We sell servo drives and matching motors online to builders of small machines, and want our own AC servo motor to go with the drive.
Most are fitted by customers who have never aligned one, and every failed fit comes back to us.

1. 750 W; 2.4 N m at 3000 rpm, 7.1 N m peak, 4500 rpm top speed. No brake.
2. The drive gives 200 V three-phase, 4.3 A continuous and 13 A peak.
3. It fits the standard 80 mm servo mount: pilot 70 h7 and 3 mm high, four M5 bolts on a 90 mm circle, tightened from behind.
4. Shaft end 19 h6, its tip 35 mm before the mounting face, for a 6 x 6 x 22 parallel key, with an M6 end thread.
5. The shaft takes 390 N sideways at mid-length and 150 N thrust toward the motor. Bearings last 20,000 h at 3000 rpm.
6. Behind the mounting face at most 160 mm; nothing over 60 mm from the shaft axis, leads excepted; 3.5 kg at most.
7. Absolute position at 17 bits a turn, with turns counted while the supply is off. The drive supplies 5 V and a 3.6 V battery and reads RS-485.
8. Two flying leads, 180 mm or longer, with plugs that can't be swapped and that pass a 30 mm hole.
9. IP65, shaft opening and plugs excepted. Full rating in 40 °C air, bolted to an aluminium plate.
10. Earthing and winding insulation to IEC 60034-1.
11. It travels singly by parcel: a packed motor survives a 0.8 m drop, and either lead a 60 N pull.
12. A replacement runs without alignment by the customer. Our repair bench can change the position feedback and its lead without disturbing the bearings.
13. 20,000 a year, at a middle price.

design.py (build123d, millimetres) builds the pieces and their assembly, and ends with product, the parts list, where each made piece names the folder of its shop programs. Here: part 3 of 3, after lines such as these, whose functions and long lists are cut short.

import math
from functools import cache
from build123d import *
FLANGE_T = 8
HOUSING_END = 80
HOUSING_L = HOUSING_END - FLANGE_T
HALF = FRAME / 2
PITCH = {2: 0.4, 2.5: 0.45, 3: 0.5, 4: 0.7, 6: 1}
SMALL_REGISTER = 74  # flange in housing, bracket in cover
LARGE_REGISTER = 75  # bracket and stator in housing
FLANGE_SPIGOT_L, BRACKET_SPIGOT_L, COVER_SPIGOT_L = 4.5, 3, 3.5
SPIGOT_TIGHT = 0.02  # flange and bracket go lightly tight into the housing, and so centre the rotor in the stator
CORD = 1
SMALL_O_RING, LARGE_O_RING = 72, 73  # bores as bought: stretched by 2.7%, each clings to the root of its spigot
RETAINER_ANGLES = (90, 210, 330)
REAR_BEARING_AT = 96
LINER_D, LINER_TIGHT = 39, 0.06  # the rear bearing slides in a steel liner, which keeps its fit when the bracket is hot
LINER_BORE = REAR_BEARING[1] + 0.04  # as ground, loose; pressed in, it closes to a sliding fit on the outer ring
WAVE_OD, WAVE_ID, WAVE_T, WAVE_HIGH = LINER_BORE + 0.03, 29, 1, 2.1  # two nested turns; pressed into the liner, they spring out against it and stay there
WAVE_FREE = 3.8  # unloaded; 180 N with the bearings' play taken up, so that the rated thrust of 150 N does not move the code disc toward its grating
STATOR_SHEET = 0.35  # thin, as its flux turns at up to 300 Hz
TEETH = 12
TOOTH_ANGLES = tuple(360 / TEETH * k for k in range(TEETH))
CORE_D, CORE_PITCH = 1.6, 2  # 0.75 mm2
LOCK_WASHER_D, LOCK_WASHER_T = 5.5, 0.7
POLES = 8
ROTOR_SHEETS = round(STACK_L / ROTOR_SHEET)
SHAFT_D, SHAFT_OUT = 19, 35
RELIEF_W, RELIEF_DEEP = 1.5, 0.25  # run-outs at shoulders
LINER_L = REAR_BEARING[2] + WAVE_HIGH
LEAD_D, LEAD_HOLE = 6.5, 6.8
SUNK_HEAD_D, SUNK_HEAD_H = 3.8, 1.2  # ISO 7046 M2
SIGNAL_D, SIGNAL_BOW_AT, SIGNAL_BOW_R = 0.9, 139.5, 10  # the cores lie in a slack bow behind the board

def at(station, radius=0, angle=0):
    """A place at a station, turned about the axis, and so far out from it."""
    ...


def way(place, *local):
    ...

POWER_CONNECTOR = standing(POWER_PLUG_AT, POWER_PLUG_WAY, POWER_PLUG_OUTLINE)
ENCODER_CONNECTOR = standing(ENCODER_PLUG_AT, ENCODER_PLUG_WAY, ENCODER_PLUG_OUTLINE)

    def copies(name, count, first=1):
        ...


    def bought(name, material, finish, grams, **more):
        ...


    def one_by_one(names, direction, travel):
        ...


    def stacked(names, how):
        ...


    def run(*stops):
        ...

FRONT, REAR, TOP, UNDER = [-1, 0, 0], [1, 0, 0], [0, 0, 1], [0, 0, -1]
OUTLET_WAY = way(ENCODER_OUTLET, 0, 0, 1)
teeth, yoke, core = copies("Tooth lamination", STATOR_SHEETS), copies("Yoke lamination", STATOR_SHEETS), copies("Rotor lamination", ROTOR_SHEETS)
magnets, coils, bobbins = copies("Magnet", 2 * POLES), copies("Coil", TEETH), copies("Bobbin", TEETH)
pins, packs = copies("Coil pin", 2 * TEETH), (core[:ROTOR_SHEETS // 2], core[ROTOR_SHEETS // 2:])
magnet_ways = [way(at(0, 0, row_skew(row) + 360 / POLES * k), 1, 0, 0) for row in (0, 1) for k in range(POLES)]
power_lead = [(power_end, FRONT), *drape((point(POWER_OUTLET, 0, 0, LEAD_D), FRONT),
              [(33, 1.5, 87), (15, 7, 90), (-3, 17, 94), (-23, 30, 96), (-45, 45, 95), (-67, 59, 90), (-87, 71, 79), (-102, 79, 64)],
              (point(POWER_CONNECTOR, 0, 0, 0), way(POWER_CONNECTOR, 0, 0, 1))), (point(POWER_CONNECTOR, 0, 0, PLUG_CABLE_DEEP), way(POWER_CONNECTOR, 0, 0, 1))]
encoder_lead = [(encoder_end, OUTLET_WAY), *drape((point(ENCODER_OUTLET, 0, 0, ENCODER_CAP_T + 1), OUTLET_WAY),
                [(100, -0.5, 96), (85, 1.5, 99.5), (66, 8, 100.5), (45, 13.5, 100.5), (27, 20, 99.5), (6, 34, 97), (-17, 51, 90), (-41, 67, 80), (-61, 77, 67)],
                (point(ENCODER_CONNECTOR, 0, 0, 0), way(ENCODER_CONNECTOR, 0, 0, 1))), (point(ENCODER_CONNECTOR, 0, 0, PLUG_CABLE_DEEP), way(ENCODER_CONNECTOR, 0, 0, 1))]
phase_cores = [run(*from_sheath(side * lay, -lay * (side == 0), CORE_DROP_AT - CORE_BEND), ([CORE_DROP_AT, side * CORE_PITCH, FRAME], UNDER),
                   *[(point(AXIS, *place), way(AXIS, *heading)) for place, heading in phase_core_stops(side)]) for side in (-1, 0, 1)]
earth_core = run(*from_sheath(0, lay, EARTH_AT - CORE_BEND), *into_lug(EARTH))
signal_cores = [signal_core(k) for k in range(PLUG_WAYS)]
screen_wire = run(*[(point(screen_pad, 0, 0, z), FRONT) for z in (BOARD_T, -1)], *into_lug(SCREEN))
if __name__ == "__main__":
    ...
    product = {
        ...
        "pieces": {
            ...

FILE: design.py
            "Magnet": bought("neodymium arc magnet N48SH, 23.8 x 13 x 3.5, nickel plated", "neodymium", "nickel", 6.8),
            "Magnet wrap": bought("glass banding tape with epoxy, 0.15 mm", "glass fibre", "clear", 1.8),
            "Phase terminal": bought("forked solder terminal for circuit boards, 0.75 mm2, 15 A", "brass", "tin", 0.25),
            "Earth lug": bought("crimp ring terminal M3, bare, angled, 0.25-1.5 mm2", "copper, tinned", "tin", 0.42),
            "Key": bought("parallel key DIN6885 A 6 x 6 x 22, steel C45", "steel C45", "bright steel", 5.8),
            "Circlip": bought("shaft circlip DIN 471 20 x 1.2, groove 19 x 1.3", "spring steel", "blackened spring steel", 1.3),
            "Wave washer": bought(f"nested wave spring washer for bearing 6202, 35 x 29, two turns of {WAVE_T / 2}, {WAVE_FREE} high unloaded, 180 N", "spring steel", "bright steel", 2.4, flexible=True),
            "Front bearing inner ring": bought("ball bearing 6204-2RSL/C3, low-friction seals, greased, 20 x 47 x 14", "steel", "bright steel", 32),
            "Front bearing outer ring": bought("ball bearing 6204-2RSL/C3, low-friction seals, greased, 20 x 47 x 14", "steel", "bright steel", 78),
            "Rear bearing inner ring": bought("ball bearing 6202-2RSL/C3, low-friction seals, greased, 15 x 35 x 11", "steel", "bright steel", 13),
            "Rear bearing outer ring": bought("ball bearing 6202-2RSL/C3, low-friction seals, greased, 15 x 35 x 11", "steel", "bright steel", 33),
            "Gap shim": bought("shim ring 4 x 8 x 0.5, steel, DIN 988", "steel", "bright steel", 0.15),
            "Infrared LED": bought("infrared LED 3 mm, T-1, 850 nm, 20 mA, with lens", "epoxy", "clear", 0.15),
            "Code disc": bought("glass code disc 32 x 10 x 1, chrome tracks, absolute 17 bit", "glass", "clear", 1.8),
            "Grating": bought("glass index grating 4.5 x 4.5 x 0.5", "glass", "clear", 0.03),
            "Receiver array": bought("photodiode array with interpolator for absolute encoders, 17 bit, SPI, 5 x 5, supply 5 V, logic 3.3 V", "epoxy", "black plastic", 0.1),
            "Turn magnet": bought("disc magnet 6 x 2.5, N35SH, magnetised across its diameter", "neodymium", "nickel", 0.53),
            "Encoder socket": bought("keyed board socket, 7 ways, 1.25 mm, side entry, 1 A", "PA6", "#efe9d8 plastic", 0.25),
            "Encoder plug": bought("keyed crimp plug, 7 ways, 1.25 mm, 1 A", "PA6", "white plastic", 0.2),
            "Cable ferrule": bought("crimp ferrule for 6.5 mm cable, strain relief, hexagon 8", "brass", "tin", 0.6),
            "Power connector": bought("round cable plug, 4 pins, keyed, 250 V, 16 A, with cable clamp", "PA6", "#17181a plastic", 24),
            "Encoder connector": bought("round cable plug, 7 pins, keyed, 60 V, 3 A, with coupling ring and cable clamp", "PA6", "#17181a plastic", 24),
            "Small O-ring": {"bought": f"ORING {SMALL_O_RING}x{CORD}", "material": "rubber HNBR"},
            "Large O-ring": {"bought": f"ORING {LARGE_O_RING}x{CORD}", "material": "rubber HNBR"},
            "Warning label": bought("hot-surface warning label ISO 7010 W017, triangle 25, self-adhesive polyester, for 150 C", "PET", "#f7c600 plastic", 0.06),
            # Screws in metal go in with threadlocker, those of the retainer with sealant under their heads too; neither is a piece
            "Front frame screw": {"bought": "ISO4762 M4x16", "finish": "blackened steel"},
            "Rear frame screw": {"bought": "ISO4762 M4x35", "finish": "blackened steel"},
            "Retainer screw": {"bought": "ISO4762 M3x16", "finish": "blackened steel"},
            "Cover screw": bought("cross pan-head screw DIN 7985 M3 x 40", "steel", "blackened steel", 2.1, threads=[{"male": True, "d": 3, "pitch": PITCH[3], "from": [0, 0, 0], "to": [0, 0, -40]}]),
            "Power cap screw": {"bought": "ISO7045 M2.5x6", "finish": "blackened steel"},
            "Encoder cap screw": bought("countersunk cross-head screw ISO 7046 M2 x 6", "steel", "blackened steel", 0.2, threads=[{"male": True, "d": 2, "pitch": PITCH[2], "from": [0, 0, -SUNK_HEAD_H], "to": [0, 0, -6]}]),
            "Base screw": {"bought": "ISO7045 M3x8"},
            "Earth screw": bought("pan-head screw with captive spring washer, JIS B 1188 M3 x 6", "steel", "zinc steel", 0.7,
                                  threads=[{"male": True, "d": 3, "pitch": PITCH[3], "from": [0, 0, 0], "to": [0, 0, LOCK_WASHER_T - 6]}]),
            "Stator pin": {"bought": "ISO2338 2x4"},
            "Board screw": {"bought": "TAPPING 2.2x6.5"},
            "Hub set screw": {"bought": "ISO4026 M3x4"},
        },
        "bodies": {
            "frame": ["Stator housing-1"],
            "rotor": ["Shaft-1", "Key-1", *core, *magnets, "Magnet wrap-1", *copies("Balance ring", 2), "Front bearing inner ring-1", "Rear bearing inner ring-1",
                      "Circlip-1", "Gap shim-1", "Disc hub-1", "Hub set screw-1", "Code disc-1", "Turn magnet-1"],
        },
        "joins": [
            *stacked(teeth, "glue"), *stacked(core, "glue"),  # bonding varnish
            *stacked(yoke, "weld"),
            *[[a, b, "press"] for a, b in zip(teeth, yoke)],
            *[[name, "Stator housing-1", "press"] for name in yoke[math.ceil(RELIEF_W / STATOR_SHEET):]],  # the first lie over the relief
            *[[name, "Shaft-1", "press"] for name in (*core, *copies("Balance ring", 2), "Front bearing inner ring-1", "Rear bearing inner ring-1", "Key-1")],
            *[[a, b, "linked"] for a, b in zip(coils, bobbins)],
            *[[name, bobbins[k // 2], "press"] for k, name in enumerate(pins)],
            *[[name, coils[k // 2], "solder"] for k, name in enumerate(pins)],
            *[[name, "Connection board-1", "solder"] for name in (*pins, *copies("Phase terminal", 3))],
            *[[name, "Potting-1", "glue"] for name in (*coils, *bobbins, "Connection board-1", "Stator housing-1")],
            ["Front flange-1", "Stator housing-1", "press"], ["Rear bracket-1", "Stator housing-1", "press"],  # the frame screws draw them home
            ["Stator pin-1", "Stator housing-1", "press"], ["Bearing liner-1", "Rear bracket-1", "press"], ["Wave washer-1", "Bearing liner-1", "press"],
            *[[name, core[ROTOR_SHEETS // 4 + ROTOR_SHEETS // 2 * (k >= POLES)], "magnet"] for k, name in enumerate(magnets)],
            *[[name, f"Balance ring-{1 + (k >= POLES)}", "glue"] for k, name in enumerate(magnets)],
            *[[name, "Magnet wrap-1", "glue"] for name in magnets],
            ["Circlip-1", "Shaft-1", "snap"],
            ["Code disc-1", "Disc hub-1", "glue"], ["Turn magnet-1", "Disc hub-1", "glue"],
            ["Infrared LED-1", "Encoder base-1", "glue"], ["Infrared LED-1", "Encoder board-1", "solder"],
            ["Receiver array-1", "Encoder board-1", "solder"], ["Grating-1", "Receiver array-1", "glue"],
            ["Encoder socket-1", "Encoder board-1", "solder"],
            *[[name, "Stator housing-1", "glue"] for name in copies("Warning label", 2)],
            ["Encoder plug-1", "Encoder socket-1", "press"],  # it also latches
        ],
        "joints": [{"name": "shaft", "type": "hinge", "on": "frame", "moves": "rotor", "at": [0, 0, HALF], "axis": REAR}],
        # All twelve coils drive all sixteen magnets; the speed is the rated 3000 rpm, and 4500 rpm is reached at less torque
        "drives": [{"joint": "shaft", "by": ["Coil-1", "Magnet-1"], "rated": 2.4, "peak": 7.1, "speed": 18000, "brake": False}],
        "tools": [{"on": "Shaft-1", "at": [-SHAFT_OUT / 2, 0, HALF], "payload_kg": 39}],

        "cables": [
            {"d": LEAD_D, "finish": "black rubber", "through": run(*power_lead)},
            {"d": LEAD_D, "finish": "black rubber", "through": run(*encoder_lead)},
            *[{"d": CORE_D, "finish": f"{colour} plastic", "through": through} for colour, through in zip(("red", "white", "black"), phase_cores)],
            {"d": CORE_D, "finish": "#7fae22 plastic", "through": earth_core},
            *[{"d": SIGNAL_D, "finish": f"{colour} plastic", "through": through} for colour, through in zip(("green", "blue", "white", "brown", "orange", "black", "red"), signal_cores)],
            {"d": SIGNAL_D, "finish": "green plastic", "through": screen_wire},
        ],
        "order": [
            {"put": ["Stator housing-1"]},
            {"put": ["Stator pin-1"], "from": TOP, "travel": 10},
            # The sheets of each pack are stacked in their die, and go on as one
            {"group": "yoke", "steps": [{"put": yoke[:1]}, *one_by_one(yoke[1:], REAR, 5)]},
            *[{"group": f"wound bobbin {k + 1}", "steps": [{"put": [bobbins[k]]}, {"put": pins[2 * k:2 * k + 2], "from": REAR, "travel": 10}, {"put": [coils[k]], "in_place": "wound"}]} for k in range(TEETH)],
            {"group": "connection", "steps": [{"put": ["Connection board-1"]}, {"put": copies("Phase terminal", 3), "from": REAR, "travel": 10}]},
            {"group": "stator", "steps": [
                {"put": teeth[:1]}, *one_by_one(teeth[1:], REAR, 5),
                *[{"put": [f"@wound bobbin {k + 1}"], "from": way(at(0, 0, a), 1, 0, 0), "travel": 20} for k, a in enumerate(TOOTH_ANGLES)],
                {"put": ["@yoke"], "from": REAR, "travel": 70},
                {"put": ["@connection"], "from": REAR, "travel": 20},
            ]},
            {"put": ["@stator"], "from": REAR, "travel": 80},
            # The power lead comes with grommet, ferrule and lug on it. Before the resin is poured its three cores are soldered into their forks,
            # sealant shuts the collar round them, and the winding is tested; the sealant is no piece
            {"put": ["Power grommet-1"], "from": TOP, "travel": 15},
            {"put": ["Cable ferrule-1"], "from": TOP, "travel": 15},
            *one_by_one(["Earth lug-1", "Earth screw-1"], TOP, 15),
            {"put": ["Power cap-1"], "from": TOP, "travel": 20},
            {"put": copies("Power cap screw", 2), "from": TOP, "travel": 20},
            {"put": ["Potting-1"], "in_place": "poured"},
            {"group": "front end", "steps": [
                {"put": ["Front flange-1"]},
                {"put": ["Front bearing outer ring-1", "Front bearing inner ring-1"], "from": REAR, "travel": 20},
                {"put": ["Bearing retainer-1"], "from": REAR, "travel": 10},
                {"put": copies("Retainer screw", len(RETAINER_ANGLES)), "from": FRONT, "travel": 25},
                {"put": ["Small O-ring-1"], "from": REAR, "travel": 15},
            ]},
            *[{"group": f"rotor pack {k + 1}", "steps": [{"put": pack[:1]}, *one_by_one(pack[1:], REAR, 5)]} for k, pack in enumerate(packs)],
            {"group": "rotor", "steps": [
                {"put": ["Shaft-1"]},
                *one_by_one(["Balance ring-1", "@rotor pack 1", "@rotor pack 2"], REAR, 105),
                *[{"put": [name], "from": out, "travel": 15} for name, out in zip(magnets, magnet_ways)],
                {"put": ["Balance ring-2"], "from": REAR, "travel": 60},
                {"put": ["Magnet wrap-1"], "in_place": "wound"},
                {"put": ["Rear bearing inner ring-1", "Rear bearing outer ring-1"], "from": REAR, "travel": 32},
                {"put": ["@front end"], "from": FRONT, "travel": 60},
                {"put": ["Circlip-1"], "from": FRONT, "travel": 40},
            ]},
            {"put": ["@rotor"], "from": FRONT, "travel": 125},
            {"put": copies("Front frame screw", 4), "from": FRONT, "travel": 25},
            {"group": "rear end", "steps": [
                {"put": ["Rear bracket-1"]},
                *one_by_one(["Bearing liner-1", "Wave washer-1"], FRONT, 35),
                {"put": ["Large O-ring-1"], "from": FRONT, "travel": 10},
            ]},
            {"put": ["@rear end"], "from": REAR, "travel": 55},
            {"put": copies("Rear frame screw", 4), "from": REAR, "travel": 45},
            {"group": "encoder base", "steps": [{"put": ["Encoder base-1"]}, {"put": ["Infrared LED-1"], "from": REAR, "travel": 15}]},
            {"put": ["@encoder base"], "from": REAR, "travel": 20},
            {"put": copies("Base screw", 2), "from": REAR, "travel": 25},
            {"group": "disc", "steps": [{"put": ["Disc hub-1"]}, *one_by_one(["Code disc-1", "Turn magnet-1"], REAR, 10)]},
            *one_by_one(["Gap shim-1", "@disc"], REAR, 20),
            {"put": ["Hub set screw-1"], "from": UNDER, "travel": 40},
            {"group": "encoder board", "steps": [{"put": ["Encoder board-1"]}, *one_by_one(["Receiver array-1", "Grating-1"], FRONT, 10), {"put": ["Encoder socket-1"], "from": REAR, "travel": 10}]},
            {"put": ["@encoder board"], "from": REAR, "travel": 15},
            {"put": copies("Board screw", 4), "from": REAR, "travel": 15},
            *one_by_one(["Earth lug-2", "Earth screw-2"], REAR, 25),
            {"put": ["Small O-ring-2"], "from": REAR, "travel": 30},
            {"put": ["Encoder plug-1"], "from": UNDER, "travel": 15},
            {"group": "cover", "steps": [
                {"put": ["Encoder cover-1"]},
                *one_by_one(["Cable ferrule-2", "Encoder grommet-1", "Encoder cap-1"], OUTLET_WAY, 25),
                {"put": copies("Encoder cap screw", 2), "from": OUTLET_WAY, "travel": 15},
            ]},
            {"put": ["@cover"], "from": REAR, "travel": 40},
            {"put": copies("Cover screw", 4), "from": REAR, "travel": 50},
            *[{"put": [f"Warning label-{k + 1}"], "from": [0, side, 0], "travel": 15} for k, side in enumerate((-1, 1))],
            # At the test a direct current holds the rotor on a pole, and the encoder stores that angle as its zero; a run against a master adds the turn magnet's angle and the disc's runout
            {"put": ["Key-1"], "from": UNDER, "travel": 15},
            {"put": ["Power connector-1"], "from": way(POWER_CONNECTOR, 0, 0, -1), "travel": 20},
            {"put": ["Encoder connector-1"], "from": way(ENCODER_CONNECTOR, 0, 0, -1), "travel": 20},
        ],
        "show": [
            {"move": {"shaft": 180}, "seconds": 1},
            {"move": {"shaft": 90}, "seconds": 0.7},
            {"move": {"shaft": 270}, "seconds": 0.8},
            {"move": {"shaft": 1440}, "seconds": 2.5, "steady": True},
            {"move": {"shaft": 1080}, "seconds": 1},
        ],
        "tolerances": {
            "Stator housing": {"features": [{"at": [SMALL_REGISTER / 2, 0, FLANGE_SPIGOT_L / 2], "size": "JS7"}, {"at": [LARGE_REGISTER / 2, 0, HOUSING_L - BRACKET_SPIGOT_L], "size": "JS7"}]},
            "Front flange": {"features": [{"at": [(SMALL_REGISTER + SPIGOT_TIGHT) / 2, 0, FLANGE_T + FLANGE_SPIGOT_L / 2], "size": "js7"}]},
            "Rear bracket": {"features": [{"at": [(LARGE_REGISTER + SPIGOT_TIGHT) / 2, 0, -BRACKET_SPIGOT_L / 2], "size": "js7"}, {"at": [LINER_D / 2, 0, REAR_BEARING_AT - HOUSING_END + LINER_L / 2], "size": "H6"}]},
            "Bearing liner": {"features": [{"at": [LINER_BORE / 2, 0, LINER_L / 2], "size": "H5"}, {"at": [(LINER_D + LINER_TIGHT) / 2, 0, LINER_L / 2], "size": "h5"}]},
        },
        "stands": False,
        "mounted": ["Front flange-1"],
        "spec": {
            "grams": 3100,
            "volts": 200,
            "watts": 750,
            "ip": 65,  # the shaft's opening and the plugs excepted
            "mates": [["Front flange-1", "PCD 90"], ["Shaft-1", "M6"]],
            "loads": [
                {"on": "Shaft-1", "newtons": 390, "way": UNDER, "at": [-SHAFT_OUT / 2, 0, HALF]},
                {"on": "Shaft-1", "newtons": 150, "way": REAR, "at": [-SHAFT_OUT, 0, HALF]},
                {"joint": "shaft", "newton_metres": 7.1},
            ],
        },
    }
